A geological institute is developing instruments that will prospect for minerals on the Moon. It needs a ground rover that carries them over a rocky test field, so that its geologists can practise a whole survey: drive to a spot by radio, stop, read the ground, move on. The rover is also shown to visitors and press, and has to look like a lunar craft.

The institute supplies the instruments:
- a laser, 392 x 170 x 105 mm, 5.5 kg, with a 44 mm telescope that looks down
- its spectrometer, 392 x 170 x 117 mm, 5 kg
- a gamma-ray detector, 72 mm across
- an X-ray head, 74 mm across, 1.1 kg
- a 13.3 inch laptop, 304 x 200 mm, used on board

The laser must be spared hard jolts. The rover must turn on the spot and move sideways, so that any instrument can be set over a mark. One button must stop it and shut off laser and X-rays, and lost radio must stop it too. The field is dry and dusty.

The maker is a small machine shop for research apparatus. It cannot pay for moulds or dies, and its deburring drum takes nothing longer than 300 mm.

| Target | Value |
|---|---|
| Volume | 2 a year |
| Mass with instruments | up to 90 kg |
| Width, length, height, wheels straight | up to 850, 1200, 950 mm |
| Speed on the level | at least 0.25 m/s |
| Slope to climb; to stand on without power | 20°; 35° |
| Uneven ground | all wheels touch with two diagonal ones 200 mm higher |
| Instruments' lower ends, guards included, above level ground | 180 to 280 mm |
| Gamma-ray spectrometer | place rated for 6.3 kg |
| Running time at 220 W | 3 h |
| Side knock at a wheel's foot; a hand on the headlamp | 300 N; 150 N |
| Parts and shop work, without instruments and laptop | up to €40,000 |

---

**1. What slope, kerb and hand ask**

At 90 kg the rover weighs 883 N. I choose a bought, foam-filled tyre of 280 x 100 mm, which cannot go flat and costs less than a built-up metal wheel.
- Climbing 20° with a rolling resistance of 0.1 takes 883 x (0.342 + 0.094) = 385 N, or 13.5 N m at each of four wheels.
- Standing on 35° takes 17.7 N m a wheel.
- For strength I take 400 N up at one wheel, about twice its share, together with 360 N along the ground from peak torque against a kerb.

**2. Four wheels that all steer**

Skid steering would churn the soil that is to be measured, and car steering cannot move sideways. So each wheel turns ±90° about an upright axis through the tyre's middle. Turning on the spot needs atan(730/650) = 48°. On a slope the wheel's load passes through this axis, and the tyre's friction holds the small pull of the offset drive, so the steering needs no brake. Six wheels would climb higher rocks, but would add at least two drives to the cost.

**3. Rockers without springs**

A rigid frame would lift a wheel on the 200 mm test, and springs would let the instruments' height change with load. Two passive rockers swing ±20°. With a wheelbase of 730 mm the stops allow 730 x sin 20° = 250 mm between the wheels of one side.

A differential holds the body at the rockers' mean pitch. Bevel gears would need a cross shaft through the body and would bring backlash. I use a flat bar just above the floor, two tie rods and two 70 mm levers. At 20° a rod moves 24 mm, and the bar, 160 mm from pivot to rod, turns 8.6°.

A hand's 150 N at the lamp head, 339 mm above the pivots, gives 51 N m, shared by two levers. I allow 60 N m on each, which is 860 N in its rod when the rockers are level.

The arms are 40 x 25 x 2.5 mm box tube in 6061, bonded and screwed on solid spigots. Where the hub's spigot ends, the wheel load gives 243 N m over a section modulus of 3.09 cm³, or 79 MPa.

**4. One actuator, used eight times**

Turning a standing tyre takes about 221 N x 0.8 x 0.05 m = 9 N m, less than the wheel drive needs. One unit therefore serves both, and the shop sets up once for sixteen a year.
- The motor gives 0.13 N m at 4,860 rpm. A 100:1 strain wave gear alone would yield 0.13 x 100 x 0.65 = 8.5 N m, too little. A 20:48 belt before it makes 240:1, with 20 N m rated, 50 N m peak and 120°/s.
- The belt also puts the motor beside the barrel, which leaves the centre free for the steering encoder's rod.
- A kerb's 360 N acts some 335 mm below the steering bearings: 120 N m over their 25 mm spacing is 4.8 kN. Two 30 x 47 mm taper roller bearings, each rated 24 kN standing, take this, and the gear carries only torque.
- Wheel motors have a 0.14 N m spring brake: x 240 = 33.6 N m a wheel.
- A lip seal on a hardened ring keeps dust out of the output.

**5. Hanging the wheel from its steering axis**

An inverted L bracket of 10 mm 6061, milled in one piece from angle, joins the two actuators. Its top passes 6 mm over the tyre. The steering mount is 7075, with a 44 x 20 mm tongue on two dowels and four M6. At the first screw row 150 N m gives about 91 MPa; the alloy yields at 503.

**6. A body that opens where it is serviced**

A welded box would distort and be hard to open. Two 12 mm rings take the screws of all panels: 6 mm side plates that carry the pivots, bent 3 mm ends, a 4 mm floor and a 3 mm deck. The deck is parted across the middle, so the front half lifts off the battery while the laser stays in place. Gold film on the body and gold-faced fabric on the actuators give the lunar look.

**7. Instruments over the ground**

Detector, X-ray hood and laser shroud reach below the floor and end 200, 250 and 205 mm above the ground. Laser and spectrometer are stacked on four rubber isolators. I allow 10 mm of sway; the telescope has 16 mm in its hole, closed by foam. Lamp and camera stand on a 16 mm mast in front of the laptop and look ahead.

**8. Power, stopping and leads**

- 25.9 V x 30 Ah is 777 Wh; three hours at 220 W take 660.
- Four two-axis drivers run from the battery rail, where a shunt regulator absorbs the motors' returned power. A converter makes 24 V for the instruments.
- The stop button drops the motor contactor, the drivers' torque release and the brakes' feed. Its second contact opens a safety relay that cuts laser and X-rays. Lost radio drops the drive circuits.
- Each motor has its own 10 mm lead. Steering and wheel plugs are keyed differently, so a corner's two cannot be swapped. The wheel's lead hangs in a free loop that follows the steering.

**Making two a year**

- Rings, floor, deck, sides: laser-cut 6061, then drilled and, where they take screws, tapped. All are too long for the drum: floor and sides get a 0.3 mm chamfer on the router or mill, rings and deck are deburred by hand.
- Ends, trays, instrument base, cradle: 5052, laser-cut, brushed in the flat and bent.
- Housings, shafts, rims: turned, then drilled or milled.
- Hubs, feet, mounts, brackets, bar: milled; the bar, 342 mm long, is deburred by hand.
- Arms: sawn from box tube, milled and anodised.
- Belt covers, mast feet, lamp head, laser shroud: printed PA12, which needs no mould.
- Bought: motors, gear sets, belts, bearings, tyres, rod ends, drivers, battery, relays, connectors.

**Assembly and service**

1. Build and close eight actuators; tighten each belt by sliding its motor.
2. Screw floor, ends and sides to the rings, with the pivots already in the sides.
3. Bond the rockers on a flat plate; fit them, the bar and the tie rods, and level the body by the rods.
4. Fit detectors, drivers, boards and battery.
5. Lower each corner onto its dowels, screw it down, add the wheel, plug in and tie the leads.
6. Build up both deck halves, plug them in and close.

Driver fuses change from outside at the tail. With the laptop, the front deck, two straps and its plug off, the battery lifts out by its handle.

**Check against the brief**

- Volume: met; no piece that the shop makes needs a mould or die of its own.
- Mass: estimated at 75 kg; to be weighed.
- Size: met. 754 mm wide, about 1,050 long over the lead loops, about 840 high over the fibre plug.
- Speed: met, 0.29 m/s.
- Climbing 20°: torque met, 20 against 13.5 N m; grip on loose soil to be tested.
- Standing on 35°: brakes met, 33.6 against 17.7 N m. The centre of mass must stay below 325/tan 35° = 464 mm; I estimate 390. The tyres need a grip of tan 35° = 0.70. Both to be tested.
- Uneven ground: met, 250 mm at the stops.
- Instrument height: met, 200 to 250 mm.
- Gamma place: met by calculation. Twice 6.3 kg is 124 N, and the detector's flange rests on the floor. A strip of floor only as wide as the flange would see about 110 MPa beside the hole; the alloy yields at 276.
- Running time: met by calculation for a new battery, with 15% of the charge left.
- Side knock: to be tested. A raised, steered wheel's drive passes the body's corner by about 10 mm, and I expect the knock to use 6. Bend and stress must first be worked out.
- Hand: the mast reaches about 100 MPa at its screw hole and 230 at the hole's rim; the alloy yields at 276. Its printed foot and the deck around the nuts are to be tested.
- Cost: not costed; quotes and shop hours must be added up before release. One actuator design, four wheels, bought tyres and printed covers serve it.
- Stopping: wired for button and lost radio; to be tested once the radio's time-out is set.
- Jolts: not shown. The isolators' stiffness must be worked out, and the laptop, 10 mm from the instrument base, moved forward.
- Dust: open. Belt covers, into which the gears breathe, and body panels need gaskets, which aren't in the model yet.

Weak spots still open: the wheel drives hang to about 83 mm above the ground, and the institute must say what stones they meet; the lead loops stand about 20 mm beyond the tyres and meet a wall first, so they need a guard; a stone can jam in the 6 mm over the tyre, which needs a scraper; each differential lever needs its clamp as well as its key at 60 N m, so its screw's torque must be worked out.

design.py (build123d, millimetres) builds the pieces and their assembly, and ends with product, the parts list, where each made piece names the folder of its shop programs. Its other words: bodies: what moves as one, the first standing still; joins: how the copies of a body hold; joints: a tree, each at 0 in the pose drawn; stops: copies that meet at the end of a range; loops: pins that close a linkage; couples: gears, screws, belts and cables; rolls: how it runs on the floor; cables: drawn only; order: each copy with the way it comes from, and how far; show: about six seconds of the product at work; along: threaded on before the wire is fixed; yearly: how many are made in a year; spec: the ratings, loads, sizes and flows of such a product; drives: what moves each axis; tools: tool points with their payload; tolerances: datums, sizes and fits that matter, by piece. Part 1 of 5:

FILE: design.py
"""Lunar prospecting rover: four steered and driven wheels on two rockers, with three spectrometers."""

import functools
import math
from collections import namedtuple

from build123d import *


# ---------------------------------------------------------------- hole tables
FINE = {16: 1.5, 30: 1.5}
PITCH = {2: 0.4, 3: 0.5, 4: 0.7, 5: 0.8, 6: 1.0, 8: 1.25, **FINE}  # ISO 261
CLEAR = {3: 3.4, 4: 4.5, 5: 5.5, 6: 6.6, 8: 9.0}  # ISO 273 medium
CLINCH_HOLE, STANDOFF_HOLE = 5.4, 4.2  # for M4 clinch nuts and M3 clinch standoffs
REAMED, REAMER_ROOM = 0.2, 2  # a reamed hole is drilled so much smaller, and so much deeper
SUNK_HEAD = 2.24  # ISO 10642 head over thread diameter
UP, DOWN, RIGHT, LEFT, AFT, FORE = (0, 0, 1), (0, 0, -1), (1, 0, 0), (-1, 0, 0), (0, 1, 0), (0, -1, 0)
ON, UNDER = (Align.CENTER, Align.CENTER, Align.MIN), (Align.CENTER, Align.CENTER, Align.MAX)
CENTRE = [(0, 0)]

# kind: plain, reamed, tapped or sunk; at: the mouths; along: the way in; size: a diameter, or the screw's if tapped or sunk
Holes = namedtuple("Holes", "kind at along size depth blind", defaults=[False])


def polar(radius, angle):
    return radius * math.cos(math.radians(angle)), radius * math.sin(math.radians(angle))


def bolt_circle(circle, count, start=0, about=(0, 0)):
    return moved([polar(circle / 2, start + 360 * k / count) for k in range(count)], about)


def four(across, along, about=(0, 0)):
    return moved([(x * across / 2, y * along / 2) for y in (-1, 1) for x in (-1, 1)], about)


def moved(points, by):
    return [(x + by[0], y + by[1]) for x, y in points]


def on(points, z):
    return [(x, y, z) for x, y in points]


def upright(points, y):
    return [(x, y, z) for x, z in points]


# ---------------------------------------------------------------- layout
TRACK = 650
WHEELBASE = 730  # a raised and steered wheel's drive clears the body's corner
TYRE_D, TYRE_W = 280, 100  # 11x4.00-5
AXLE_Z = TYRE_D / 2
BODY_W, BODY_L, BODY_CORNER = 550, 640, 100
BELLY_Z, DECK_Z = 298, 504
BODY_H = DECK_Z - BELLY_Z
PIVOT_Z = 405
STEER_Z = 296  # output face of the steering actuators
ROCKER_SWING, STEER_SWING, STEER_STOP = 20, 90, 95
FILM = 0.5  # the body's blankets: thin gold film, taped on smooth
EDGE = 0.5  # lead-in chamfer
BREAK = 0.3  # on the cut edges of plates that are too large to tumble; bent ones are brushed in the flat
SLIP = 0.05  # comes off a pilot
CENTRED, SLIDING, BONDED = 0.01, 0.015, 0.03  # play of a pilot that centres the gear, of a ring that slides on (g6), and for retaining compound
ON_JOURNAL, ON_SMALL_JOURNAL, IN_SEAT, IN_SMALL_SEAT = 0.01, 0.004, 0.02, 0.012  # interference of bearing rings: k6 (m6 at 12), k5, N7 and M7

# ---------------------------------------------------------------- bought parts that set sizes
MAIN_BEARING, MAIN_CUP_W = (30, 47, 12), 9  # 32906, taper rollers
PIVOT_BEARING = 30, 47, 9  # 6906
WAVE_BEARING = 12, 24, 6  # 6901
PULLEY_BEARING, BEARING_FLANGE = (10, 19, 5), (21, 1)  # F6800
MOTOR_BEARING = 4, 9, 4  # 684
WAVE_WASHER, WASHER_H, WASHER_SQUEEZE = (23.8, 19.2, 0.25), 1.6, 0.3  # for a 24 bore: 3.6 high when free, and 67 N at the working height
BAR_BEARING = 12, 24, 6  # 6901
PIVOT_CLIP = 28.6, 38, 1.5  # DIN 471 30: groove, outside, thickness
BAR_CLIP = 11.5, 16, 1.0  # DIN 471 12
INPUT_CLIP = 9.6, 13, 1.0  # DIN 471 10
CLIP_PLAY = 0.1
SEAL = 35, 47, 7  # ISO 6194 lip seal
SEAL_RING = 30, 35, 13  # needle bearing inner ring, the seal's hard track
PILOT_D, JOURNAL_D, SEAT_D = MAIN_BEARING[0], MAIN_BEARING[0] + ON_JOURNAL, MAIN_BEARING[1] - IN_SEAT
UPPER_JOURNAL_D = MAIN_BEARING[0] - SLIDING
PIVOT_JOURNAL_D, PIVOT_SEAT_D, SEAT_W = PIVOT_BEARING[0] - BONDED, PIVOT_BEARING[1] + BONDED, PIVOT_BEARING[2]  # each pivot bearing has one ring pressed and one bonded
WAVE_JOURNAL_D, WAVE_SEAT_D = WAVE_BEARING[0] + ON_SMALL_JOURNAL, WAVE_BEARING[1] + CENTRED  # this outer ring slides under the wave washer
PULLEY_JOURNAL_D, PULLEY_SEAT_D = PULLEY_BEARING[0] + ON_SMALL_JOURNAL, PULLEY_BEARING[1] - IN_SMALL_SEAT
MOTOR_SEAT_D = MOTOR_BEARING[1] + BONDED  # the ring finds the motor's shaft before the compound sets
BAR_JOURNAL_D, BAR_SEAT_D = BAR_BEARING[0] + ON_JOURNAL, BAR_BEARING[1] - IN_SMALL_SEAT
SHOULDER_D, SHOULDER_BORE = 35, 42  # each touches one ring only

# ---------------------------------------------------------------- actuator: z from the output face, the motor toward +x
FLANGE_D, FLANGE_T, OUTPUT_PILOT_L = 70, 9, 10
OUTPUT_BOLTS = bolt_circle(54, 4, 45)
NOSE_Z, NOSE_D = FLANGE_T + 1, 70
MOUNT_Z, MOUNT_PILOT_D, MOUNT_PILOT_L = 58, 72, 12
MOUNT_BOLTS = bolt_circle(82, 4, 45)
BARREL_D, BARREL_END, NECK_D, HOUSING_END = 92, 84, 72, 101
LOWER_SEAT_Z, UPPER_SEAT_Z = FLANGE_T + SEAL_RING[2] + MAIN_BEARING[2], 47  # the two bearings stand back to back
# With normal-class bearings the cones stand 13.0 to 13.7 apart. The spacer is turned to the blank's length and clamped on trial;
# then the shaft's end float and the preload are faced off it, and the bearings drag 0.1 to 0.2 N m. It is drawn as fitted
SPACER_D, SPACER_BLANK_L, PRELOAD = 34, 14, 0.02
# The nut runs down by hand. Its set screws, 0.6 N m each, then clamp the cones with 6 kN and jam its thread
NUT_Z, NUT_THREAD, NUT_D, NUT_T, NUT_SCREW_L = UPPER_SEAT_Z + MAIN_BEARING[2], 30, 44, 7, 5
NUT_SCREWS, NUT_PEGS = bolt_circle(36, 6), bolt_circle(37, 2, 90)
RELIEF_D, RELIEF_ZS = 27.8, (NUT_Z - 3, NUT_Z - EDGE)  # the nut's thread runs out here
STOP_R, STOP_PIN_D, STOP_PIN_L, STOP_PIN_Z = 29.5, 5, 16, -3
STOP_SLOT_W, STOP_SLOT_DEPTH = 6, 4
STOP_PIN_AT = [(-STOP_R, 0)]
STOP_SLOT_HALF = STEER_STOP - math.degrees((STOP_SLOT_W - STOP_PIN_D) / 2 / STOP_R)

GEAR_RATIO = 100  # strain wave set, size 17
FLEX_Z, FLEX_BOSS_T, FLEX_BORE, FLEX_D, FLEX_WALL = 66, 3, 10, 43, 0.5
FLEX_BOLTS = bolt_circle(19, 6)
SPLINE_D, SPLINE_Z, SPLINE_T, SPLINE_PILOT_D, SPLINE_PILOT_L = 60, 86, 6.5, 48, 2.5
SPLINE_END = SPLINE_Z + SPLINE_T
SPLINE_BOLTS = bolt_circle(54, 12, 15)
WAVE_BORE, WAVE_HUB_D, WAVE_Z, WAVE_END, WAVE_SCREW_Z = 8, 18, 79, SPLINE_END, 82.5  # its hub lies in the flexspline's cup
RING_CORD, RING_GROOVE_D, RING_GROOVE_W = 1.5, 62.4, 2.1  # O-ring squeezed by a fifth
PILOT_END = FLEX_Z + FLEX_BOSS_T - EDGE

WAVE_BEARING_Z, PULLEY_BEARING_Z = 94, 113  # one close to the wave generator and one close to the belt
WASHER_Z, INPUT_CLIP_Z = WAVE_BEARING_Z + WAVE_BEARING[2], PULLEY_BEARING_Z + PULLEY_BEARING[2]
INPUT_END, INPUT_BORE, INPUT_COLLAR_D, INPUT_WAIST_D = 126, 4, 14.5, 11.9  # the gear breathes through the bore
INPUT_BOSS_D, INPUT_BOSS_END, INPUT_RECESS_D = 26, INPUT_CLIP_Z - BEARING_FLANGE[1], 44
FLAT_DEPTH, FLAT_L = 0.5, 4  # under each set screw
PLATE_Z, PLATE_T, PLATE_R, PLATE_TAIL_R = 111, 5, 44, 25
PLATE_END = PLATE_Z + PLATE_T

BELT_PITCH, BELT_W, BELT_T, BELT_Z = 3, 6, 1.2, 120  # HTD 3M, 246 long
LARGE_TEETH, SMALL_TEETH = 48, 20
MOTOR_X, MOTOR_SLIDE = 70.7, 2  # the belt is tightened in slots, to 40 N on the shafts
PULLEY_SCREW_Z = BELT_Z + BELT_W / 2
MOTOR_D, MOTOR_L, MOTOR_PILOT_D, MOTOR_SHAFT_D = 45, 30, 16, 4
# A yoke stands on the motor's pilot and slides with it. Its bearing, beyond the small pulley, takes two thirds of the belt's pull
YOKE_Z, YOKE_SPIGOT_D, YOKE_BORE, YOKE_D, YOKE_W, YOKE_THROAT, YOKE_LIP_D = PLATE_Z + 0.5, 20, MOTOR_PILOT_D + CENTRED, 39, 16, 12, 7.6
YOKE_FOOT_END, MOTOR_BEARING_Z, YOKE_END = PLATE_END + 2, 128, 136
MOTOR_SHAFT_END = MOTOR_BEARING_Z + MOTOR_BEARING[2]
MOTOR_FACE = bolt_circle(32, 4, 180)  # the first screw goes through the yoke's pillar, between the belt's runs; a straight driver reaches all four
MOTOR_BOLTS = moved(MOTOR_FACE, (MOTOR_X, 0))
MOTOR_Z = PLATE_Z - MOTOR_L
BRAKE_Z = MOTOR_Z - 21.5  # on the wheel motors
LEAD_D, INNER_LEAD_D = 10, 8  # one motor each: 3 x 1 mm2 and 12 x 0.14 mm2, screened; outside the body it has a tough jacket
GLAND_D, GLAND_ANGLE = 14, 45  # a motor's lead leaves between two of its screws
STEER_GLAND, WHEEL_GLAND = (39, 92), (50, 69)  # reach from the motor's axis, and z
LOOP_Z, CLAMP_SCREW_Z, CLAMP_POST_L, CLAMP_STUD, CLAMP_W, CLAMP_T = 65, 76.5, 18, 6, 12, 1.4  # holds the wheel motor's lead under the steering motor
CLAMP_X = BARREL_D / 2 + CLAMP_POST_L

COVER_END, COVER_WALL, COVER_ROOF, COVER_EDGE_R, COVER_SEAT_Z = 144, 2, 2.5, 7, 136
COVER_BOLTS = [(-27, -27), (-27, 27), (57, -23), (57, 23)]
ROD_D, ROD_Z, ROD_L, ROD_PILOT = 3, 50, 80, (2.9, 2)  # stands in a reamed hole, whose drill goes on under it
CUP_D, CUP_Z, MAGNET_D, MAGNET_T, MAGNET_Z = 8, 126.5, 6, 2, 131  # magnetised across
CUP_SCREW_Z, CUP_SCREW_L = 128.3, 2.5
ENCODER_SIZE, ENCODER_POST_L, BOARD_T, BOARD_CORNER = (18, 78), 20, 1.6, 2
ENCODER_BOLTS = [(0, -35), (0, 35)]
ENCODER_Z = PLATE_END + ENCODER_POST_L
ENCODER_LEAD_AT, ENCODER_PLUG_AT, LEAD_HOLE = (44, -23), (5.5, 23), 8

# Blankets, as rows of z, radius round the barrel, radius round the motor, the distance between the two, and how far the film hangs below the barrel.
BLANKET_T = 0.6
# Each sleeve is cut open with a knife to come off its pad, and the cut is taped shut round the actuator; cut and tape are left out
FOLDS = (0, 1.8, 0.3, 2.4, 0, 1.0, 2.0)  # how far each crease stands out
WAIST_Z, TIE_Z, TIE_W, TIE_T = 104, 105, 3.5, 1.2
WAIST = [(WAIST_Z, 41, 24, MOTOR_X), (PLATE_Z, 41, 24, MOTOR_X)]
CAP_ROWS = [(109, 45, 26, MOTOR_X), (118, 45.2, 26.2, MOTOR_X), (130, 45.6, 26.6, MOTOR_X), (140, 45, 26, MOTOR_X), (COVER_END, 40.5, 21.5, MOTOR_X)]
DRIVE_CAP_ROWS = [(*row, sag) for row, sag in zip(CAP_ROWS, (7, 10, 10, 6, 0))]
DRIVE_ROWS = [(84, 48, 25, MOTOR_X, 4), (92, 47, 25, MOTOR_X, 8), (99, 45, 24.5, MOTOR_X, 6), *WAIST]
STEER_ROWS = [(10, 39, 30, 12), (20, 43, 32, 18), (32, 47, 30, 29), (52, 48, 28, 50), (66, 48, 25, 62), (80, 48, 25, MOTOR_X), (96, 46, 24.5, MOTOR_X), *WAIST]
CUFF_ROOT, CUFF_END, CUFF_X, CUFF_Z, CUFF_D, CUFF_LEAN = 10, 52, (-22, 57), (36.5, 59.5), 13, 0.2  # where mount and leads leave the blanket
LOOP_CUFF_END, LOOP_CUFF_D, LOOP_HOLE_D = 34, 19, 16  # the wheel's loop leaves by a short cuff and a wide hole, and is free to bend from its clip on

# ---------------------------------------------------------------- wheel and bracket
BEAD_D, RIM_W = 127, 76  # 5 inch bead seat, 3.00 wide
TYRE_BORE = 124  # the rubber of the beads is squeezed on their seats
RIM_LIP_D, RIM_WALL, RIM_DISC_T = 148, 3, 6
RIM_BOLTS, RIM_THREADS = bolt_circle(98, 4, 22.5), bolt_circle(98, 4, -22.5)
RIM_WINDOWS, RIM_WINDOW_D = bolt_circle(92, 8), 18
CARCASS = [(136, 0), (134, 17), (127.5, 33), (116, 44.5), (100, TYRE_W / 2), (86, 46), (75, RIM_W / 2)]  # radius, and across from the middle
TREAD, TREAD_ROOT = [(TYRE_D / 2, 0), (138, 18), (131, 35.5), (123.5, 44), (115, 49)], (111, 40)
TREAD_PITCHES, LUG_L = 26, 25
LUG_ROWS = [(-28, 1.5, 23, 40), (-7, 27, 56, 25)]  # start round the tyre; from, to across it; slant
BRACKET_T, BRACKET_W, BRACKET_EDGE_R = 10, 92, 4  # one piece of angle; its root radius is left out
BRACKET_END, TAB_END, TAB_W, TAB_T = 41, 52, 14, 3  # from the steering axis: the top ends in a thin pointer, by which a wheel is set straight
BRACKET_X = RIM_DISC_T + MOUNT_Z  # inboard face, from the tyre's middle
BRACKET_H = STEER_Z - AXLE_Z

# ---------------------------------------------------------------- body shell
SIDE_T, END_T, END_BEND_R, FLOOR_T, DECK_T = 6, 3, 4, 4, 3
SIDE_L = BODY_L - 2 * BODY_CORNER
WING_L = 138
RING_T, RING_W, LID_GAP = 12, 15, 0.4
FLOOR_Z = BELLY_Z + FLOOR_T
RING_ZS = FLOOR_Z, DECK_Z - DECK_T - RING_T
WALL_ROWS = [z + RING_T / 2 - BELLY_Z for z in RING_ZS]  # heights of the wall screws over the belly
WALL_X, WALL_Y = BODY_W / 2 - SIDE_T, BODY_L / 2 - END_T
SIDE_SCREW_YS, END_SCREW_XS, WING_SCREW = (-160, -80, 0, 80, 160), (-155, -65, 65, 155), 110
RIM_SCREW_YS, RIM_SCREW_XS = (-200, -120, -40, 40, 120, 200), (-130, 0, 130)
SIDE_POCKETS, SIDE_POCKET, SIDE_POCKET_DEPTH = [(y, 68) for y in (-170, -95, 95, 170)], (66, 88), 3.5
PANEL_D, PANEL_HOLE = 22, 22.3  # IEC 60947 panel devices
BUTTON_AT, ANTENNA_AT = (-120, 470 - BELLY_Z), (-120, 478 - BELLY_Z)  # along each side plate, and up
ANTENNA_X, ANTENNA_D, ANTENNA_TOP, SMA_D = 293, 12, 630, 6.35
LAMP_D, LAMP_PITCH, LAMP_X, LAMP_Z = 8, 32, -53, 463
LAMPS = [(LAMP_X + k * LAMP_PITCH, LAMP_Z - BELLY_Z) for k in (-1, 0, 1)]
TAIL_Z, WARNING_Z = 450, 400
SWITCH_X, FUSE_X, KEY_X, SOCKET_X, OUTLET_X = -120, -60, 0, 60, 120
TAIL_DEVICES = [(-x, TAIL_Z - BELLY_Z) for x in (SWITCH_X, FUSE_X, KEY_X, SOCKET_X, OUTLET_X)] + [(-KEY_X, WARNING_Z - BELLY_Z)]
OUTLET_NOSE, OUTLET_PLUG_D = (20, 16), 24  # laser and spectrometer plug in here, so that the rear deck lifts off with them
BLOCK_X, BLOCK_Z, BLOCK, BLOCK_FLANGE, BLOCK_COLLAR = -95, 348, (84, 36, 33), (116, 44, 3), 9  # the fuses are changed from outside
BLOCK_AT, BLOCK_BOLTS, BLOCK_FUSES, BLOCK_FUSE_Z = (-BLOCK_X, BLOCK_Z - BELLY_Z), [(-50, 0), (50, 0)], [(12 * k - 30, 0) for k in range(6)], 2
FUSE_COVER_T, FUSE_COVER_END = 2, 18
STEER_SOCKET_Y, WHEEL_SOCKET_Y, SOCKET_Z = 13, 39, 328  # one socket for each motor, under the pivots
MOTOR_SOCKETS = [(s * y, SOCKET_Z - BELLY_Z) for s in (-1, 1) for y in (STEER_SOCKET_Y, WHEEL_SOCKET_Y)]
SOCKET_THREAD, SOCKET_FLANGE, SOCKET_NOSE, SOCKET_L = 16, (20, 4), (15, 16), 12  # M15 circular connector in an M16 x 1.5 hole
PLUG_D, PLUG_START, PLUG_ELBOW, PLUG_REACH = 19, 6, 42, 32
INSERT, CODING_KEY, INSERT_PLAY = (11, 7), (1.2, 1.6), 0.1  # the plug's insert and its keyways
STEER_CODING, WHEEL_CODING = (0, 100), (0, 160)  # the angles of the keys: neither plug enters the other's socket


def wing_point(side, along, inward=0):
    """A point on a slanted corner of the nose, measured from its bend and from its outer face."""
    run, rise = polar(1, 45)
    return side * (BODY_W / 2 - BODY_CORNER + (along - inward) * run), -BODY_L / 2 + (along + inward) * rise


def wing_inward(side):
    return (*polar(1, 90 + 45 * side), 0)


CORNER_SCREW = wing_point(1, WING_L / 2, END_T + RING_W / 2)
LID_BOLTS = (
    [(s * (WALL_X - RING_W / 2), y) for s in (-1, 1) for y in RIM_SCREW_YS]
    + [(x, s * (WALL_Y - RING_W / 2)) for s in (-1, 1) for x in RIM_SCREW_XS]
    + four(2 * CORNER_SCREW[0], 2 * CORNER_SCREW[1])
)

# ---------------------------------------------------------------- pivots and differential: z inward from the side plate, x down
PIVOT_D, PIVOT_PILOT_L, PIVOT_FLANGE_D, PIVOT_FLANGE_T, PIVOT_L = 56, 5.5, 84, 10, 84
PIVOT_BOLTS = bolt_circle(70, 4, 45)
SHAFT_FLANGE_Z, SHAFT_FLANGE_T, SHAFT_END, SHAFT_BORE = -14, 7, 105, 19
LEVER_BORE = PIVOT_BEARING[0]
LEVER_Z, LEVER_T, LEVER_L, LEVER_BOSS_R, LEVER_EYE_R = 89, 14, 70, 23, 11
EAR_X, EAR_W, EAR_SCREW_X, SLIT_W = -36, 26, -28, 5
KEY_W, KEY_L, KEY_DEPTH, KEYWAY_DEPTH = 6, 12, 3.5, 2.8  # DIN 6885
BALL_D, BALL_W, EYE_D, EYE_W, EYE_SHANK_D, EYE_L, EYE_THREAD = 16, 12, 24, 9, 12.5, 36, 16  # ISO 12240-4 rod end, M8
BAR_X = WALL_X - LEVER_Z - LEVER_T - BALL_W / 2
BAR_Y, BAR_T, BAR_HUB_R, BAR_EYE_R, BAR_LIP_D = 125, 14, 22, 11, 21
BAR_SLOTS, BAR_SLOT = [(x, 0) for x in (-115, -55, 55, 115)], (50, 12)
TIE_ROD_Z, TIE_ROD_L = PIVOT_Z - LEVER_L, 80
BAR_Z = TIE_ROD_Z - BALL_W / 2 - BAR_T
BAR_HUB_T = TIE_ROD_Z + BAR_BEARING[2] - BAR_Z  # the rods pull midway between the two bearings
POST_FOOT_D, POST_FOOT_T, POST_SHOULDER_D = 56, 6, 15
POST_SEAT_Z = TIE_ROD_Z - BAR_BEARING[2] - FLOOR_Z
POST_CLIP_Z = POST_SEAT_Z + 2 * BAR_BEARING[2] + CLIP_PLAY
POST_BOLTS, RETAINER_BOLTS, RETAINER_T = bolt_circle(42, 4, 45), bolt_circle(34, 3, 90), 2

# ---------------------------------------------------------------- rocker: x along the rover, y up, z outward from its inner face
ROCKER_X, ARM_H, ARM_W, ARM_WALL = 279, 40, 25, 2.5
ARM_SLOPE, ARM_START, ARM_END = 20, 58, 250
SPIGOT_L, SPIGOT_PLAY = 40, 0.3  # solid, and bonded in with epoxy, which fills the play
SPIGOT_H, SPIGOT_Z = ARM_H - 2 * ARM_WALL - SPIGOT_PLAY, ARM_WALL + SPIGOT_PLAY / 2
SPIGOT_BOLTS = four(16, 24.4)
HUB_R, HUB_POCKET_D, HUB_FLOOR_Z, HUB_COVER_T = 52, 72, 10, 1.5
HUB_RECESS = WALL_X - SHAFT_FLANGE_Z - ROCKER_X
HUB_COVER_BOLTS = bolt_circle(88, 4, 45)
FOOT_HEEL = ARM_END + 22  # along the arm
ARM_TIES, LEAD_SPREAD = (172, 180), 5.2  # the two leads of a corner lie side by side on the arm's outer face
MOUNT_T, TONGUE_W, TONGUE_END, TONGUE_ROOT = 20, 44, 102, 116  # bears 150 N m: peak torque against a kerb, under twice the weight
TONGUE_X, TONGUE_ROWS = TRACK / 2 - ROCKER_X - ARM_W / 2, (62, 92)
TONGUE_BOLTS = [(TONGUE_X + s * TONGUE_W / 4, y) for y in TONGUE_ROWS for s in (-1, 1)]
DOWELS, DOWEL_D, DOWEL_L, DOWEL_PRESS, DOWEL_PLAY = [(TONGUE_X, y) for y in TONGUE_ROWS], 6, 20, 0.02, 0.03  # ISO 2338; they hold a corner's toe to 0.1 degree
FOOT_Y, FOOT_END, FOOT_TOE = STEER_Z + MOUNT_Z - MOUNT_T - PIVOT_Z, WHEELBASE / 2 - 54, 21
FOOT_PAD_START, FOOT_PAD_Z = WHEELBASE / 2 - TONGUE_END, (ARM_W - TONGUE_W) / 2
BUFFER_D, BUFFER_L, BUFFER_REACH, BUFFER_POST_D, BUFFER_POST_L = 20, 22, 150, 14, 24


def on_arm(along, across=0, side=1, swing=0):
    """A point of the rocker, measured from the pivot along one arm and up from its middle line."""
    (x, y), (u, v) = polar(along, swing - ARM_SLOPE), polar(across, 90 + swing - ARM_SLOPE)
    return side * (x + u), y + v


def on_foot(points):
    """Points of the steering mount's tongue, on the top of the foot."""
    return [(WHEELBASE / 2 - y, FOOT_Y, ARM_W / 2 + x - TONGUE_X) for x, y in points]


def spigot_bolts(middle, side=1):
    return [on_arm(middle + u, v, side) for u, v in SPIGOT_BOLTS]


PIVOT_AT = (0, PIVOT_Z - BELLY_Z)
BUFFERS = moved([on_arm(BUFFER_REACH, (ARM_H + BUFFER_D) / 2, s, ROCKER_SWING) for s in (-1, 1)], PIVOT_AT)

# ---------------------------------------------------------------- under and inside the body
GAMMA_AT, GAMMA_D, GAMMA_Z, GAMMA_TOP, GAMMA_FLANGE_D = (-166, -180), 72, 200, 455, 104
GAMMA_BOLTS = bolt_circle(90, 4, 45)
XRAY_AT, XRAY_FLANGE_D, XRAY_FLANGE_T, XRAY_HOOD_D, XRAY_Z = (150, -195), 130, 22, 92, 250
XRAY_D, XRAY_MOUTH_D, XRAY_LIP_T, XRAY_L = 74, 44, 6, 130
XRAY_BOLTS, XRAY_HEAD_BOLTS = bolt_circle(110, 4, 45), bolt_circle(60, 3, 90)
BEAM_AT, TELESCOPE_D, TELESCOPE_Z, BEAM_HOLE_D = (0, 200), 44, 285, 54
SWAY_HOLE_D, COLLAR_D, COLLAR_BORE = 76, 92, 42  # the telescope sways 10 with the isolators and has 16, and foam closes the gap
HOOD_Z, HOOD_MOUTH, HOOD_ROOT, HOOD_WALL, HOOD_FLANGE = 205, (110, 60), (144, 90), 2.5, (176, 90, 4)
HOOD_BOLTS = four(160, 60)
BATTERY_AT, BATTERY = (0, -165), (170, 240, 110)
BATTERY_HANDLE, HANDLE_T = (120, 20, 36), 8
BATTERY_PLUG, BATTERY_PLUG_AT, BATTERY_PLUG_Z = (42, 18, 20), (0, 102), 102  # sunk in a shroud
BLADE_FUSE, PACK_FUSES, PACK_FUSE_Z = (19, 5, 12), [(-55, 102), (55, 102)], 103
TRAY_T, TRAY_BEND_R, BATTERY_TRAY_W = 2, 2, 212
BATTERY_LIP, LIP_FLARE = 16, polar(15, 60)  # the lips lean out 30 degrees and lead the battery in
STRAP_W, STRAP_PITCH, STRAP_BOLT_X, PAD_T, PAD_GAP = 20, 154, 99, 10, 6.8  # the foam is squeezed by a third
BATTERY_ROOM = 0.5
STRAP_BOLTS = four(2 * STRAP_BOLT_X, STRAP_PITCH)
DRIVER, DRIVER_Y, DRIVER_XS = (66, 100, 28), 15, (-112, 112, -38, 38)
DRIVER_BOLTS, DRIVER_SOCKET_H = four(54, 90), 8
LUG_T = 4  # the mounting lugs of bought boxes
ANALYSER_AT, ANALYSER = (-185, -86), (104, 76, 90)
CONTACTOR_AT, CONTACTOR = (-218, 85), (36, 44, 48)
RELAY_AT, RELAY = (-215, 174), (45, 80, 75)
SHUNT_AT, SHUNT = (215, 174), (56, 80, 30)  # the floor takes its heat
CONVERTER_AT, CONVERTER = (92, 266), (98, 62, 38)
DECK_SOCKET_AT, DECK_SOCKET, DECK_PLUG, DECK_PLUG_Y, DECK_PLUG_Z = (158, -100), (26, 44, 18), (20, 14, 30), -8, 8  # on two posts, within reach under the front deck
RADIO_AT, RADIO = (215, -88), (46, 60, 20)
IMU_AT, IMU = (215, 85), (30, 30, 16)
SHELF_AT, SHELF, SHELF_POST_L = (0, 212), (360, 130, 18), 80  # electronics tray
SHELF_Z = FLOOR_Z + SHELF_POST_L
SHELF_BOLTS = four(330, 84)
BOARD_POST_L, BOARD_INSET = 10, 4
BOARD_Z = SHELF_Z + BOARD_POST_L
POWER_AT, POWER_SIZE = (-95, 208), (110, 80)
CONTROL_AT, CONTROL_SIZE = (92, 208), (100, 94)
# Each lead on the two boards has a plug of its own kind, by JST series and number of poles, so that no two can be swapped: series, poles, place
POWER_PLUGS = {
    "inlet": ("VH", 2, (-47, 0)), "X-ray": ("VH", 4, (20, -33)), "outlet": ("VH", 6, (-28, 31)), "safety relay": ("VH", 8, (8, 31)),
    "gamma": ("XH", 4, (-4, -33)), "controller": ("XH", 5, (48, 0)), "warning": ("PH", 2, (36, 31)),
}
CONTROL_PLUGS = {
    "stop": ("VH", 3, (-12, -40)), "headlamp": ("XH", 2, (31, -40)), "laptop": ("XH", 3, (22, 40)), "supply": ("XH", 5, (-43, 0)), "blue": ("XH", 6, (15, -40)),
    "drivers": ("XH", 7, (-30, -40)), "coil": ("PH", 3, (0, -40)), "radio": ("PH", 4, (43, -10)), "inertial": ("PH", 5, (43, 10)),
}


def lug_bolts(size, across=False):
    """The two screws of a bought box, in the lugs at its ends or at its sides."""
    return [(s * (size[0] / 2 + 6), 0) if across else (0, s * (size[1] / 2 + 6)) for s in (-1, 1)]


def board_bolts(size, about=(0, 0)):
    return four(size[0] - 2 * BOARD_INSET, size[1] - 2 * BOARD_INSET, about)


BOX_BOLTS = [
    *moved(lug_bolts(ANALYSER, True), ANALYSER_AT),
    *moved(lug_bolts(CONTACTOR), CONTACTOR_AT),
    *moved(lug_bolts(RELAY), RELAY_AT),
    *moved(lug_bolts(SHUNT), SHUNT_AT),
    *moved(lug_bolts(CONVERTER, True), CONVERTER_AT),
    *moved(lug_bolts(RADIO, True), RADIO_AT),
    *moved(lug_bolts(IMU), IMU_AT),
]
SOCKET_POSTS = moved(lug_bolts(DECK_SOCKET), DECK_SOCKET_AT)
ALL_DRIVER_BOLTS = [p for x in DRIVER_XS for p in moved(DRIVER_BOLTS, (x, DRIVER_Y))]
BOARD_BOLTS = board_bolts(POWER_SIZE, POWER_AT) + board_bolts(CONTROL_SIZE, CONTROL_AT)

# ---------------------------------------------------------------- on the deck
SEAM_STRIP = (500, 44, 6)  # the deck is parted over it, so that the front half lifts off the battery
SEAM_BOLTS = [(x, y) for y in (-11, 11) for x in (-210, -70, 70, 210)]
FOOT_BASE, FOOT_TOP, FOOT_H, FOOT_SEAT, SOCKET_DEPTH = 72, 44, 56, 14, 36
SPARE_FOOT_AT, MAST_AT = (-83, -255), (0, -205)
STEP_X, STEP_END, STEP_H = 85, 100, 42  # the lower step of the mast foot
SPARE_FOOT_BOLTS, FOOT_RECESS_W = [(0, -27), (0, 27)], 8.4
MAST_FOOT_BOLTS = SPARE_FOOT_BOLTS + moved(SPARE_FOOT_BOLTS, (STEP_X, 0))
FOOT_BOLTS = moved(SPARE_FOOT_BOLTS, SPARE_FOOT_AT) + moved(MAST_FOOT_BOLTS, MAST_AT)
MAST_D, MAST_WALL, MAST_PLAY, MAST_SCREW, MAST_SCREW_SEAT = 16, 4, 0.3, 10, 16
MAST_Z = DECK_Z + FOOT_H - SOCKET_DEPTH
HEAD, HEAD_Z, HEAD_SOCKET, HEAD_FLOOR, HEAD_WALL, HEAD_ROOM_W = (72, 50, 84), 702, 19, 22, 3, 54
HEAD_COLLAR = 23, 30  # round the mast, under the head
MAST_L = HEAD_Z + HEAD_SOCKET - MAST_Z
HEAD_SEAM, HEAD_TAB, HEAD_TAB_PLAY = 37, (4.7, 16, 12), 0.3  # the hood is screwed to two tabs
HEAD_TABS = [(s * (HEAD_ROOM_W + HEAD_TAB[0]) / 2, 0) for s in (-1, 1)]
HOOD_SCREW_Z = HEAD_SEAM + HEAD_TAB[2] / 2
HEAD_WINDOW, HEAD_CHEEK, PANE = (44, 52), 4, (52, 58, 2)
HEAD_WINDOW_Z = (HEAD_FLOOR + HEAD[2] - HEAD_WALL) / 2
HEAD_BOLTS = four(63, 50, (0, (HEAD_FLOOR + HEAD[2]) / 2))
LED_D, LED_L, LED_Z = 38, 40, 59
LED_BOLTS = [(-10, LED_Z), (10, LED_Z)]
CAMERA = (26, 10, 15)
LAPTOP, LAPTOP_Y, LID_T, LID_LEAN, LAPTOP_PAD = (304, 200, 10), -112, 5, 10, (40, 25, 4)
LAPTOP_PADS = four(230, 130, (0, LAPTOP_Y + LAPTOP[1] / 2))
BASE, BASE_Y, BASE_T, BASE_BEND_R = (504, 140, 48), 168, 2.5, 3
ISOLATOR_D, ISOLATOR_L, ISOLATOR_THREAD = 40, 50, 10
ISOLATORS = four(434, 84)
BASE_Z = DECK_Z + ISOLATOR_L + BASE_T
BED, BED_T = (456, 132), 4
CASE_W, CASE_L, CASE_Y, LASER_H, SPECTROMETER_H, CASE_EDGE_R = 392, 170, 185, 105, 117, 5
LASER_Z = BASE_Z + BED_T
LASER_BOLTS, CRADLE_BOLTS = four(340, 90), four(340, 120)
BEAM_ON_BASE = (0, BEAM_AT[1] - BASE_Y)
CRADLE_Z, CRADLE_T, CRADLE_BEND_R = LASER_Z + LASER_H, 4, 4
CHEEK_ROOM = 1.5  # beside the case; each shim is cut from the sheet that fills the gap as found
SHIM_MARGIN = 12  # round the screws
CRADLE_FRONT, CHEEK_FRONT, CHEEK_H, RELIEF_W = -89, -65, 118, 5
LUG_X, LUG_W, LUG_H, LUG_HOLE_D, LUG_HOLE_Z = 219, 28, 29, 8, -14
LUG_FACE = CRADLE_FRONT - 1 - CRADLE_T - CRADLE_BEND_R  # each lug's bend begins 1 clear of the plate's edge
CHEEK_BOLTS = [(-40, 75), (55, 75)]  # y and z
SPECTROMETER_Z = CRADLE_Z + CRADLE_T
FIBRE_X, FIBRE_SOCKET_Z, FIBRE_SOCKET, FIBRE_HOOD_H, FIBRE_GLAND_TILT = 138, 744, (60, 38, 38), 36, 55
FIBRE_D, FIBRE_RUN, TAG, TAG_ALONG = 5, [(100, 10, 545), (250, -24, 540)], (10, 0.4, 18), 0.7  # one fibre carries a flag label
GROMMETS, GROMMET_HOLE, GROMMET_BORE = [(185, 60), (200, -105)], 22, 17  # one in each half of the deck

# ---------------------------------------------------------------- turned outlines: diameter, z, and a chamfer where a corner has one
HOUSING = [
    (SEAT_D, NOSE_Z, EDGE), (NOSE_D, NOSE_Z, EDGE), (NOSE_D, MOUNT_Z - MOUNT_PILOT_L - 1), (MOUNT_PILOT_D - SLIP, MOUNT_Z - MOUNT_PILOT_L),
    (MOUNT_PILOT_D - SLIP, MOUNT_Z), (BARREL_D, MOUNT_Z, EDGE), (BARREL_D, BARREL_END, 1), (NECK_D, BARREL_END), (NECK_D, HOUSING_END, EDGE),
    (RING_GROOVE_D, HOUSING_END, 0.3), (RING_GROOVE_D, HOUSING_END - RING_GROOVE_W), (SPLINE_D, HOUSING_END - RING_GROOVE_W, 0.3), (SPLINE_D, SPLINE_Z),
    (SPLINE_PILOT_D + 0.4, SPLINE_Z), (SPLINE_PILOT_D + 0.4, UPPER_SEAT_Z + MAIN_CUP_W + 2), (SEAT_D, UPPER_SEAT_Z + MAIN_CUP_W), (SEAT_D, UPPER_SEAT_Z),
    (SHOULDER_BORE, UPPER_SEAT_Z), (SHOULDER_BORE, LOWER_SEAT_Z), (SEAT_D, LOWER_SEAT_Z),
]
OUTPUT_SHAFT = [
    (0, -OUTPUT_PILOT_L), (PILOT_D - SLIP, -OUTPUT_PILOT_L, EDGE), (PILOT_D - SLIP, 0), (FLANGE_D, 0, EDGE), (FLANGE_D, FLANGE_T, EDGE),
    (JOURNAL_D, FLANGE_T), (JOURNAL_D, LOWER_SEAT_Z), (UPPER_JOURNAL_D, LOWER_SEAT_Z + 1), (UPPER_JOURNAL_D, FLEX_Z, 1),
    (FLEX_BORE - CENTRED, FLEX_Z), (FLEX_BORE - CENTRED, PILOT_END, EDGE), (0, PILOT_END),
]
BEARING_SPACER = [(MAIN_BEARING[0] + 0.1, LOWER_SEAT_Z), (SPACER_D, LOWER_SEAT_Z), (SPACER_D, UPPER_SEAT_Z), (MAIN_BEARING[0] + 0.1, UPPER_SEAT_Z)]
BEARING_NUT = [(NUT_THREAD, NUT_Z), (NUT_D, NUT_Z, EDGE), (NUT_D, NUT_Z + NUT_T, EDGE), (NUT_THREAD, NUT_Z + NUT_T)]
INPUT_FLANGE = [
    (INPUT_RECESS_D, SPLINE_END), (SPLINE_D - CENTRED, SPLINE_END, EDGE), (SPLINE_D - CENTRED, HOUSING_END + 0.3), (NECK_D, HOUSING_END + 0.3, EDGE), (NECK_D, PLATE_Z, EDGE),
    (INPUT_BOSS_D - SLIP, PLATE_Z), (INPUT_BOSS_D - SLIP, INPUT_BOSS_END, 0.3), (PULLEY_SEAT_D, INPUT_BOSS_END, 0.3), (PULLEY_SEAT_D, WASHER_Z + WASHER_H),
    (WAVE_SEAT_D, WASHER_Z + WASHER_H), (WAVE_SEAT_D, WAVE_BEARING_Z, EDGE), (INPUT_RECESS_D, WAVE_BEARING_Z),
]
INPUT_SHAFT = [
    (INPUT_BORE, WAVE_Z), (WAVE_BORE - CENTRED, WAVE_Z, EDGE), (WAVE_BORE - CENTRED, WAVE_END), (INPUT_COLLAR_D, WAVE_END), (INPUT_COLLAR_D, WAVE_BEARING_Z),
    (WAVE_JOURNAL_D, WAVE_BEARING_Z), (WAVE_JOURNAL_D, WASHER_Z), (INPUT_WAIST_D, WASHER_Z + 1), (INPUT_WAIST_D, PULLEY_BEARING_Z - CLIP_PLAY),
    (PULLEY_JOURNAL_D, PULLEY_BEARING_Z - CLIP_PLAY), (PULLEY_JOURNAL_D, INPUT_CLIP_Z), (PULLEY_BEARING[0] - SLIDING, INPUT_CLIP_Z + INPUT_CLIP[2]),
    (PULLEY_BEARING[0] - SLIDING, INPUT_END, EDGE), (INPUT_BORE, INPUT_END),
]
INPUT_FLATS = [(WAVE_BORE, WAVE_SCREW_Z), (PULLEY_BEARING[0], PULLEY_SCREW_Z)]
MAGNET_CUP = [
    (ROD_D + SLIP, CUP_Z), (CUP_D, CUP_Z), (CUP_D, MAGNET_Z + MAGNET_T, 0.2), (MAGNET_D + SLIP, MAGNET_Z + MAGNET_T), (MAGNET_D + SLIP, MAGNET_Z),
    (0, MAGNET_Z), (0, ROD_Z + ROD_L), (ROD_D + SLIP, ROD_Z + ROD_L),
]
RIM_HALF = [
    (PILOT_D, 0, EDGE), (BEAD_D, 0, 1), (BEAD_D, RIM_W / 2), (RIM_LIP_D, RIM_W / 2, 1), (RIM_LIP_D, RIM_W / 2 + RIM_WALL + 1, 1),
    (BEAD_D - 2 * RIM_WALL, RIM_W / 2 + RIM_WALL + 1, 3), (BEAD_D - 2 * RIM_WALL, RIM_DISC_T, 3), (PILOT_D, RIM_DISC_T, EDGE),
]
PIVOT_HOUSING = [
    (PIVOT_SEAT_D, -PIVOT_PILOT_L, EDGE), (PIVOT_D - SLIP, -PIVOT_PILOT_L, EDGE), (PIVOT_D - SLIP, 0), (PIVOT_FLANGE_D, 0, EDGE), (PIVOT_FLANGE_D, PIVOT_FLANGE_T, EDGE),
    (PIVOT_D, PIVOT_FLANGE_T), (PIVOT_D, PIVOT_L, 1), (SEAT_D, PIVOT_L, EDGE), (SEAT_D, PIVOT_L - SEAT_W), (SHOULDER_BORE, PIVOT_L - SEAT_W),
    (SHOULDER_BORE, SEAT_W - PIVOT_PILOT_L), (PIVOT_SEAT_D, SEAT_W - PIVOT_PILOT_L),
]
PIVOT_SHAFT = [
    (SHAFT_BORE, SHAFT_FLANGE_Z, 2), (FLANGE_D - SLIP, SHAFT_FLANGE_Z, EDGE), (FLANGE_D - SLIP, SHAFT_FLANGE_Z + SHAFT_FLANGE_T, EDGE), (SHOULDER_D, SHAFT_FLANGE_Z + SHAFT_FLANGE_T),
    (SHOULDER_D, -PIVOT_PILOT_L), (JOURNAL_D, -PIVOT_PILOT_L), (JOURNAL_D, SEAT_W - PIVOT_PILOT_L), (PIVOT_JOURNAL_D, SEAT_W - PIVOT_PILOT_L + 1),
    (PIVOT_JOURNAL_D, SHAFT_END, 1), (SHAFT_BORE, SHAFT_END, 1.5),
]
BAR_POST = [
    (0, 0), (POST_FOOT_D, 0, EDGE), (POST_FOOT_D, POST_FOOT_T, EDGE), (POST_SHOULDER_D, POST_FOOT_T, 2), (POST_SHOULDER_D, POST_SEAT_Z),
    (BAR_JOURNAL_D, POST_SEAT_Z), (BAR_JOURNAL_D, POST_CLIP_Z + 4, EDGE), (0, POST_CLIP_Z + 4),
]
BUFFER_POST = [
    (CLEAR[6], 0), (BUFFER_POST_D, 0, EDGE), (BUFFER_POST_D, BUFFER_L), (BUFFER_POST_D + 2, BUFFER_L), (BUFFER_POST_D + 2, BUFFER_POST_L), (CLEAR[6], BUFFER_POST_L),
]
XRAY_H = BELLY_Z - XRAY_Z
XRAY_HOOD = [
    (XRAY_MOUTH_D, 0, 1), (XRAY_HOOD_D, 0, 1), (XRAY_HOOD_D, XRAY_H - XRAY_FLANGE_T), (XRAY_FLANGE_D, XRAY_H - XRAY_FLANGE_T, 1), (XRAY_FLANGE_D, XRAY_H, EDGE),
    (XRAY_D + 0.5, XRAY_H, 1), (XRAY_D + 0.5, XRAY_LIP_T), (XRAY_MOUTH_D, XRAY_LIP_T),
]

# ---------------------------------------------------------------- holes of each piece
HOUSING_HOLES = [
    Holes("tapped", on(MOUNT_BOLTS, MOUNT_Z), UP, 5, 12, True), Holes("tapped", [(BARREL_D / 2, 0, CLAMP_SCREW_Z)], LEFT, 4, CLAMP_STUD + 2, True),
    Holes("tapped", on(SPLINE_BOLTS, SPLINE_Z), DOWN, 3, 6.5, True),
]
OUTPUT_HOLES = [
    Holes("tapped", on(OUTPUT_BOLTS, 0), UP, 5, FLANGE_T), Holes("reamed", on(STOP_PIN_AT, 0), UP, STOP_PIN_D - DOWEL_PRESS, FLANGE_T),
    Holes("tapped", on(FLEX_BOLTS, FLEX_Z), DOWN, 5, 10.5, True), Holes("reamed", on(CENTRE, PILOT_END), DOWN, ROD_D + BONDED, PILOT_END - ROD_Z, True),
    Holes("plain", on(CENTRE, ROD_Z), DOWN, *ROD_PILOT, True),
]
NUT_HOLES = [Holes("tapped", on(NUT_SCREWS, NUT_Z + NUT_T), DOWN, 3, NUT_T), Holes("plain", on(NUT_PEGS, NUT_Z + NUT_T), DOWN, 3, NUT_T)]
YOKE_HOLES = [
    Holes("plain", on(MOTOR_FACE[:1], YOKE_END), DOWN, CLEAR[3], YOKE_END - PLATE_END), Holes("plain", on(MOTOR_FACE[1:], YOKE_FOOT_END), DOWN, CLEAR[3], YOKE_FOOT_END - PLATE_END),
    Holes("plain", on(CENTRE, YOKE_END), DOWN, YOKE_LIP_D, YOKE_END - MOTOR_SHAFT_END),
]
CUP_HOLES = [Holes("tapped", [(CUP_D / 2, 0, CUP_SCREW_Z)], LEFT, 2, CUP_SCREW_L + 0.3)]
INPUT_FLANGE_HOLES = [Holes("plain", on(SPLINE_BOLTS, PLATE_Z), DOWN, CLEAR[3], PLATE_Z - SPLINE_END)]
PLATE_HOLES = [
    Holes("plain", on(SPLINE_BOLTS, PLATE_Z), UP, CLEAR[3], PLATE_T), Holes("plain", on([ENCODER_LEAD_AT], PLATE_Z), UP, LEAD_HOLE, PLATE_T),
    Holes("tapped", on(COVER_BOLTS + ENCODER_BOLTS, PLATE_Z), UP, 3, PLATE_T),
]
RIM_HOLES = [
    Holes("plain", on(OUTPUT_BOLTS + RIM_BOLTS, 0), UP, CLEAR[5], RIM_DISC_T), Holes("tapped", on(RIM_THREADS, 0), UP, 5, RIM_DISC_T),
    Holes("plain", on(RIM_WINDOWS, 0), UP, RIM_WINDOW_D, RIM_DISC_T),
]
TOP_FACE, LEG_FACE = Plane((BRACKET_X, 0, 0), LEFT, UP), Plane((0, 0, BRACKET_H), DOWN, RIGHT)  # the bracket lies with its corner on the y axis, and each x runs toward it
BRACKET_HOLES = [
    Holes("plain", [TOP_FACE.from_local_coords(p) for p in OUTPUT_BOLTS], UP, CLEAR[5], BRACKET_T),
    Holes("plain", [TOP_FACE.from_local_coords(p) for p in STOP_PIN_AT], UP, STOP_PIN_D + 0.2, EDGE - STOP_PIN_Z, True),
    Holes("plain", [LEG_FACE.from_local_coords(p) for p in MOUNT_BOLTS], RIGHT, CLEAR[5], BRACKET_T),
]

MOUNT_HOLES = [
    Holes("plain", on(MOUNT_BOLTS, MOUNT_T), DOWN, CLEAR[5], MOUNT_T), Holes("plain", on(TONGUE_BOLTS, MOUNT_T), DOWN, CLEAR[6], MOUNT_T),
    Holes("reamed", on(DOWELS, MOUNT_T), DOWN, DOWEL_D + DOWEL_PLAY, MOUNT_T),
]
HUB_HOLES = [
    Holes("plain", on(OUTPUT_BOLTS, HUB_FLOOR_Z), DOWN, CLEAR[6], HUB_FLOOR_Z - HUB_RECESS), Holes("tapped", on(HUB_COVER_BOLTS, ARM_W), DOWN, 3, 8, True),
    Holes("tapped", on([p for s in (-1, 1) for p in spigot_bolts(ARM_START + SPIGOT_L / 2, s)], ARM_W - SPIGOT_Z), DOWN, 5, ARM_W - 2 * SPIGOT_Z),
]
ARM_BOLTS = [p for x in (ARM_START + SPIGOT_L / 2, ARM_END - SPIGOT_L / 2) for p in moved(SPIGOT_BOLTS, (x, 0))]
ARM_HOLES = [Holes("plain", on(ARM_BOLTS, ARM_W / 2), DOWN, CLEAR[5], ARM_WALL)]
ARM_FOOT_HOLES = [
    Holes("tapped", on(spigot_bolts(ARM_END - SPIGOT_L / 2), ARM_W - SPIGOT_Z), DOWN, 5, ARM_W - 2 * SPIGOT_Z),
    Holes("tapped", on_foot(TONGUE_BOLTS), FORE, 6, 17, True), Holes("reamed", on_foot(DOWELS), FORE, DOWEL_D - DOWEL_PRESS, DOWEL_L / 2, True),
]
PIVOT_HOUSING_HOLES = [Holes("tapped", on(PIVOT_BOLTS, 0), UP, 5, PIVOT_FLANGE_T)]
PIVOT_SHAFT_HOLES = [Holes("tapped", on(OUTPUT_BOLTS, SHAFT_FLANGE_Z), UP, 6, SHAFT_FLANGE_T)]
LEVER_HOLES = [
    Holes("tapped", [(LEVER_L, 0, LEVER_T)], DOWN, 8, LEVER_T),
    Holes("plain", [(EAR_SCREW_X, EAR_W / 2, LEVER_T / 2)], FORE, CLEAR[5], (EAR_W - SLIT_W) / 2),
    Holes("tapped", [(EAR_SCREW_X, -EAR_W / 2, LEVER_T / 2)], AFT, 5, (EAR_W - SLIT_W) / 2),
]
BAR_HOLES = [Holes("tapped", on([(-BAR_X, 0), (BAR_X, 0)], BAR_T), DOWN, 8, BAR_T), Holes("tapped", on(RETAINER_BOLTS, BAR_HUB_T), DOWN, 3, 8, True)]
BAR_POST_HOLES = [Holes("tapped", on(POST_BOLTS, 0), UP, 5, POST_FOOT_T)]
XRAY_HOLES = [Holes("tapped", on(XRAY_BOLTS, XRAY_H), DOWN, 4, 10, True), Holes("plain", on(XRAY_HEAD_BOLTS, 0), UP, CLEAR[4], XRAY_LIP_T)]
RING_HOLES = [
    Holes("tapped", on(LID_BOLTS, RING_T), DOWN, 4, RING_T),
    *[Holes("tapped", [(s * WALL_X, y, RING_T / 2) for y in SIDE_SCREW_YS], (-s, 0, 0), 4, 8, True) for s in (-1, 1)],
    *[Holes("tapped", [(x, s * WALL_Y, RING_T / 2) for x in END_SCREW_XS], (0, -s, 0), 3, 7, True) for s in (-1, 1)],
    *[Holes("tapped", [Vector(*wing_point(s, WING_SCREW, END_T), RING_T / 2).rotate(Axis.Z, a)], Vector(wing_inward(s)).rotate(Axis.Z, a), 3, 7, True) for s in (-1, 1) for a in (0, 180)],
]
SIDE_BOLTS = [(y, z) for z in WALL_ROWS for y in SIDE_SCREW_YS]
SIDE_HOLES = [
    Holes("sunk", on(SIDE_BOLTS, SIDE_T), DOWN, 4, SIDE_T), Holes("sunk", on(moved(PIVOT_BOLTS, PIVOT_AT), SIDE_T), DOWN, 5, SIDE_T),
    Holes("tapped", on(BUFFERS, SIDE_T), DOWN, 6, SIDE_T), Holes("tapped", on(MOTOR_SOCKETS, SIDE_T), DOWN, SOCKET_THREAD, SIDE_T),
]
BUTTON_HOLE = Holes("plain", on([BUTTON_AT], SIDE_T), DOWN, 22.25, SIDE_T)
ANTENNA_HOLE = Holes("plain", on([ANTENNA_AT], SIDE_T), DOWN, 6.5, SIDE_T)
END_HOLES = [
    Holes("sunk", [(x, -BODY_L / 2, z) for z in WALL_ROWS for x in END_SCREW_XS], AFT, 3, END_T),
    *[Holes("sunk", [(*wing_point(s, WING_SCREW), z) for z in WALL_ROWS], wing_inward(s), 3, END_T) for s in (-1, 1)],
]
TAIL_HOLES = [Holes("plain", upright(moved(BLOCK_BOLTS, BLOCK_AT), -BODY_L / 2), AFT, CLINCH_HOLE, END_T)]
FLOOR_HOLES = [
    Holes("sunk", on(moved(POST_BOLTS, (0, BAR_Y)), 0), UP, 5, FLOOR_T),
    Holes("tapped", on(moved(STRAP_BOLTS, BATTERY_AT) + moved(HOOD_BOLTS, BEAM_AT) + moved(SHELF_BOLTS, SHELF_AT) + SOCKET_POSTS + BOX_BOLTS, 0), UP, 4, FLOOR_T),
    Holes("tapped", on(ALL_DRIVER_BOLTS, 0), UP, 3, FLOOR_T),
]
DECK_HOLES = [Holes("plain", on(FOOT_BOLTS, 0), UP, CLINCH_HOLE, DECK_T)]
SEAM_HOLES = [Holes("tapped", on(SEAM_BOLTS, SEAM_STRIP[2]), DOWN, 4, SEAM_STRIP[2])]
SHELF_HOLES = [Holes("plain", on(moved(BOARD_BOLTS, (-SHELF_AT[0], -SHELF_AT[1])), TRAY_T), DOWN, STANDOFF_HOLE, TRAY_T)]
CRADLE_HOLES = [
    Holes("sunk", on(CRADLE_BOLTS, CRADLE_T), DOWN, 3, CRADLE_T), Holes("plain", upright([(s * LUG_X, LUG_HOLE_Z) for s in (-1, 1)], LUG_FACE), AFT, LUG_HOLE_D, CRADLE_T),
]
MAST_HOLES = [Holes("tapped", [(0, MAST_D / 2, z) for z in (SOCKET_DEPTH - MAST_SCREW, MAST_L - MAST_SCREW)], FORE, 3, MAST_WALL + 0.5)]


# ================================================================ features
def facing(points, along):
    """A place at each point whose -z runs along the given way, as a drill or a screw's shank does."""
    return [Location(Plane(tuple(p), z_dir=-Vector(along))) for p in points]


def drill(points, along, d, depth):
    with Locations(*facing(points, along)):
        Cylinder(d / 2, depth, align=UNDER, mode=Mode.SUBTRACT)


def cut_holes(table):
    for holes in table:
        drill(holes.at, holes.along, CLEAR[holes.size] if holes.kind == "sunk" else holes.size, holes.depth)
        if holes.kind == "tapped" and holes.blind:
            drill(holes.at, holes.along, holes.size - PITCH[holes.size], holes.depth + 3 * PITCH[holes.size])
        if holes.kind == "reamed" and holes.blind:
            drill(holes.at, holes.along, holes.size - REAMED, holes.depth + REAMER_ROOM)
        if holes.kind == "sunk":
            head = SUNK_HEAD * holes.size / 2
            with Locations(*facing(holes.at, holes.along)):
                Cone(1, head, head - 1, align=UNDER, mode=Mode.SUBTRACT)


def disc(d, z0, z1, at=CENTRE, mode=Mode.ADD):
    with Locations(*on(at, z0)):
        Cylinder(d / 2, z1 - z0, align=ON, mode=mode)


def block(size, z0, at=CENTRE, mode=Mode.ADD):
    with Locations(*on(at, z0)):
        Box(*size, align=ON, mode=mode)


def chamfered(outline):
    """The corners (radius, z) of a turned outline, with its chamfers cut."""
    corners, points = [Vector(row[0] / 2, row[1]) for row in outline], []
    for k, (row, corner) in enumerate(zip(outline, corners)):
        neighbours = corners[k - 1], corners[(k + 1) % len(corners)]
        points += [corner + (n - corner).normalized() * row[2] for n in neighbours] if len(row) > 2 else [corner]
    return [(p.X, p.Y) for p in points]


def turn(outline, mode=Mode.ADD):
    with BuildSketch(Plane.XZ) as half:
        Polygon(*chamfered(outline), align=None)
    revolve(half.sketch, Axis.Z, mode=mode)


def clip_levels(clip, z):
    return z, z + clip[2] + CLIP_PLAY


def clip_groove(clip, z):
    (groove, outside, _), (low, high) = clip, clip_levels(clip, z)
    turn([(groove, low), (outside, low), (outside, high), (groove, high)], Mode.SUBTRACT)
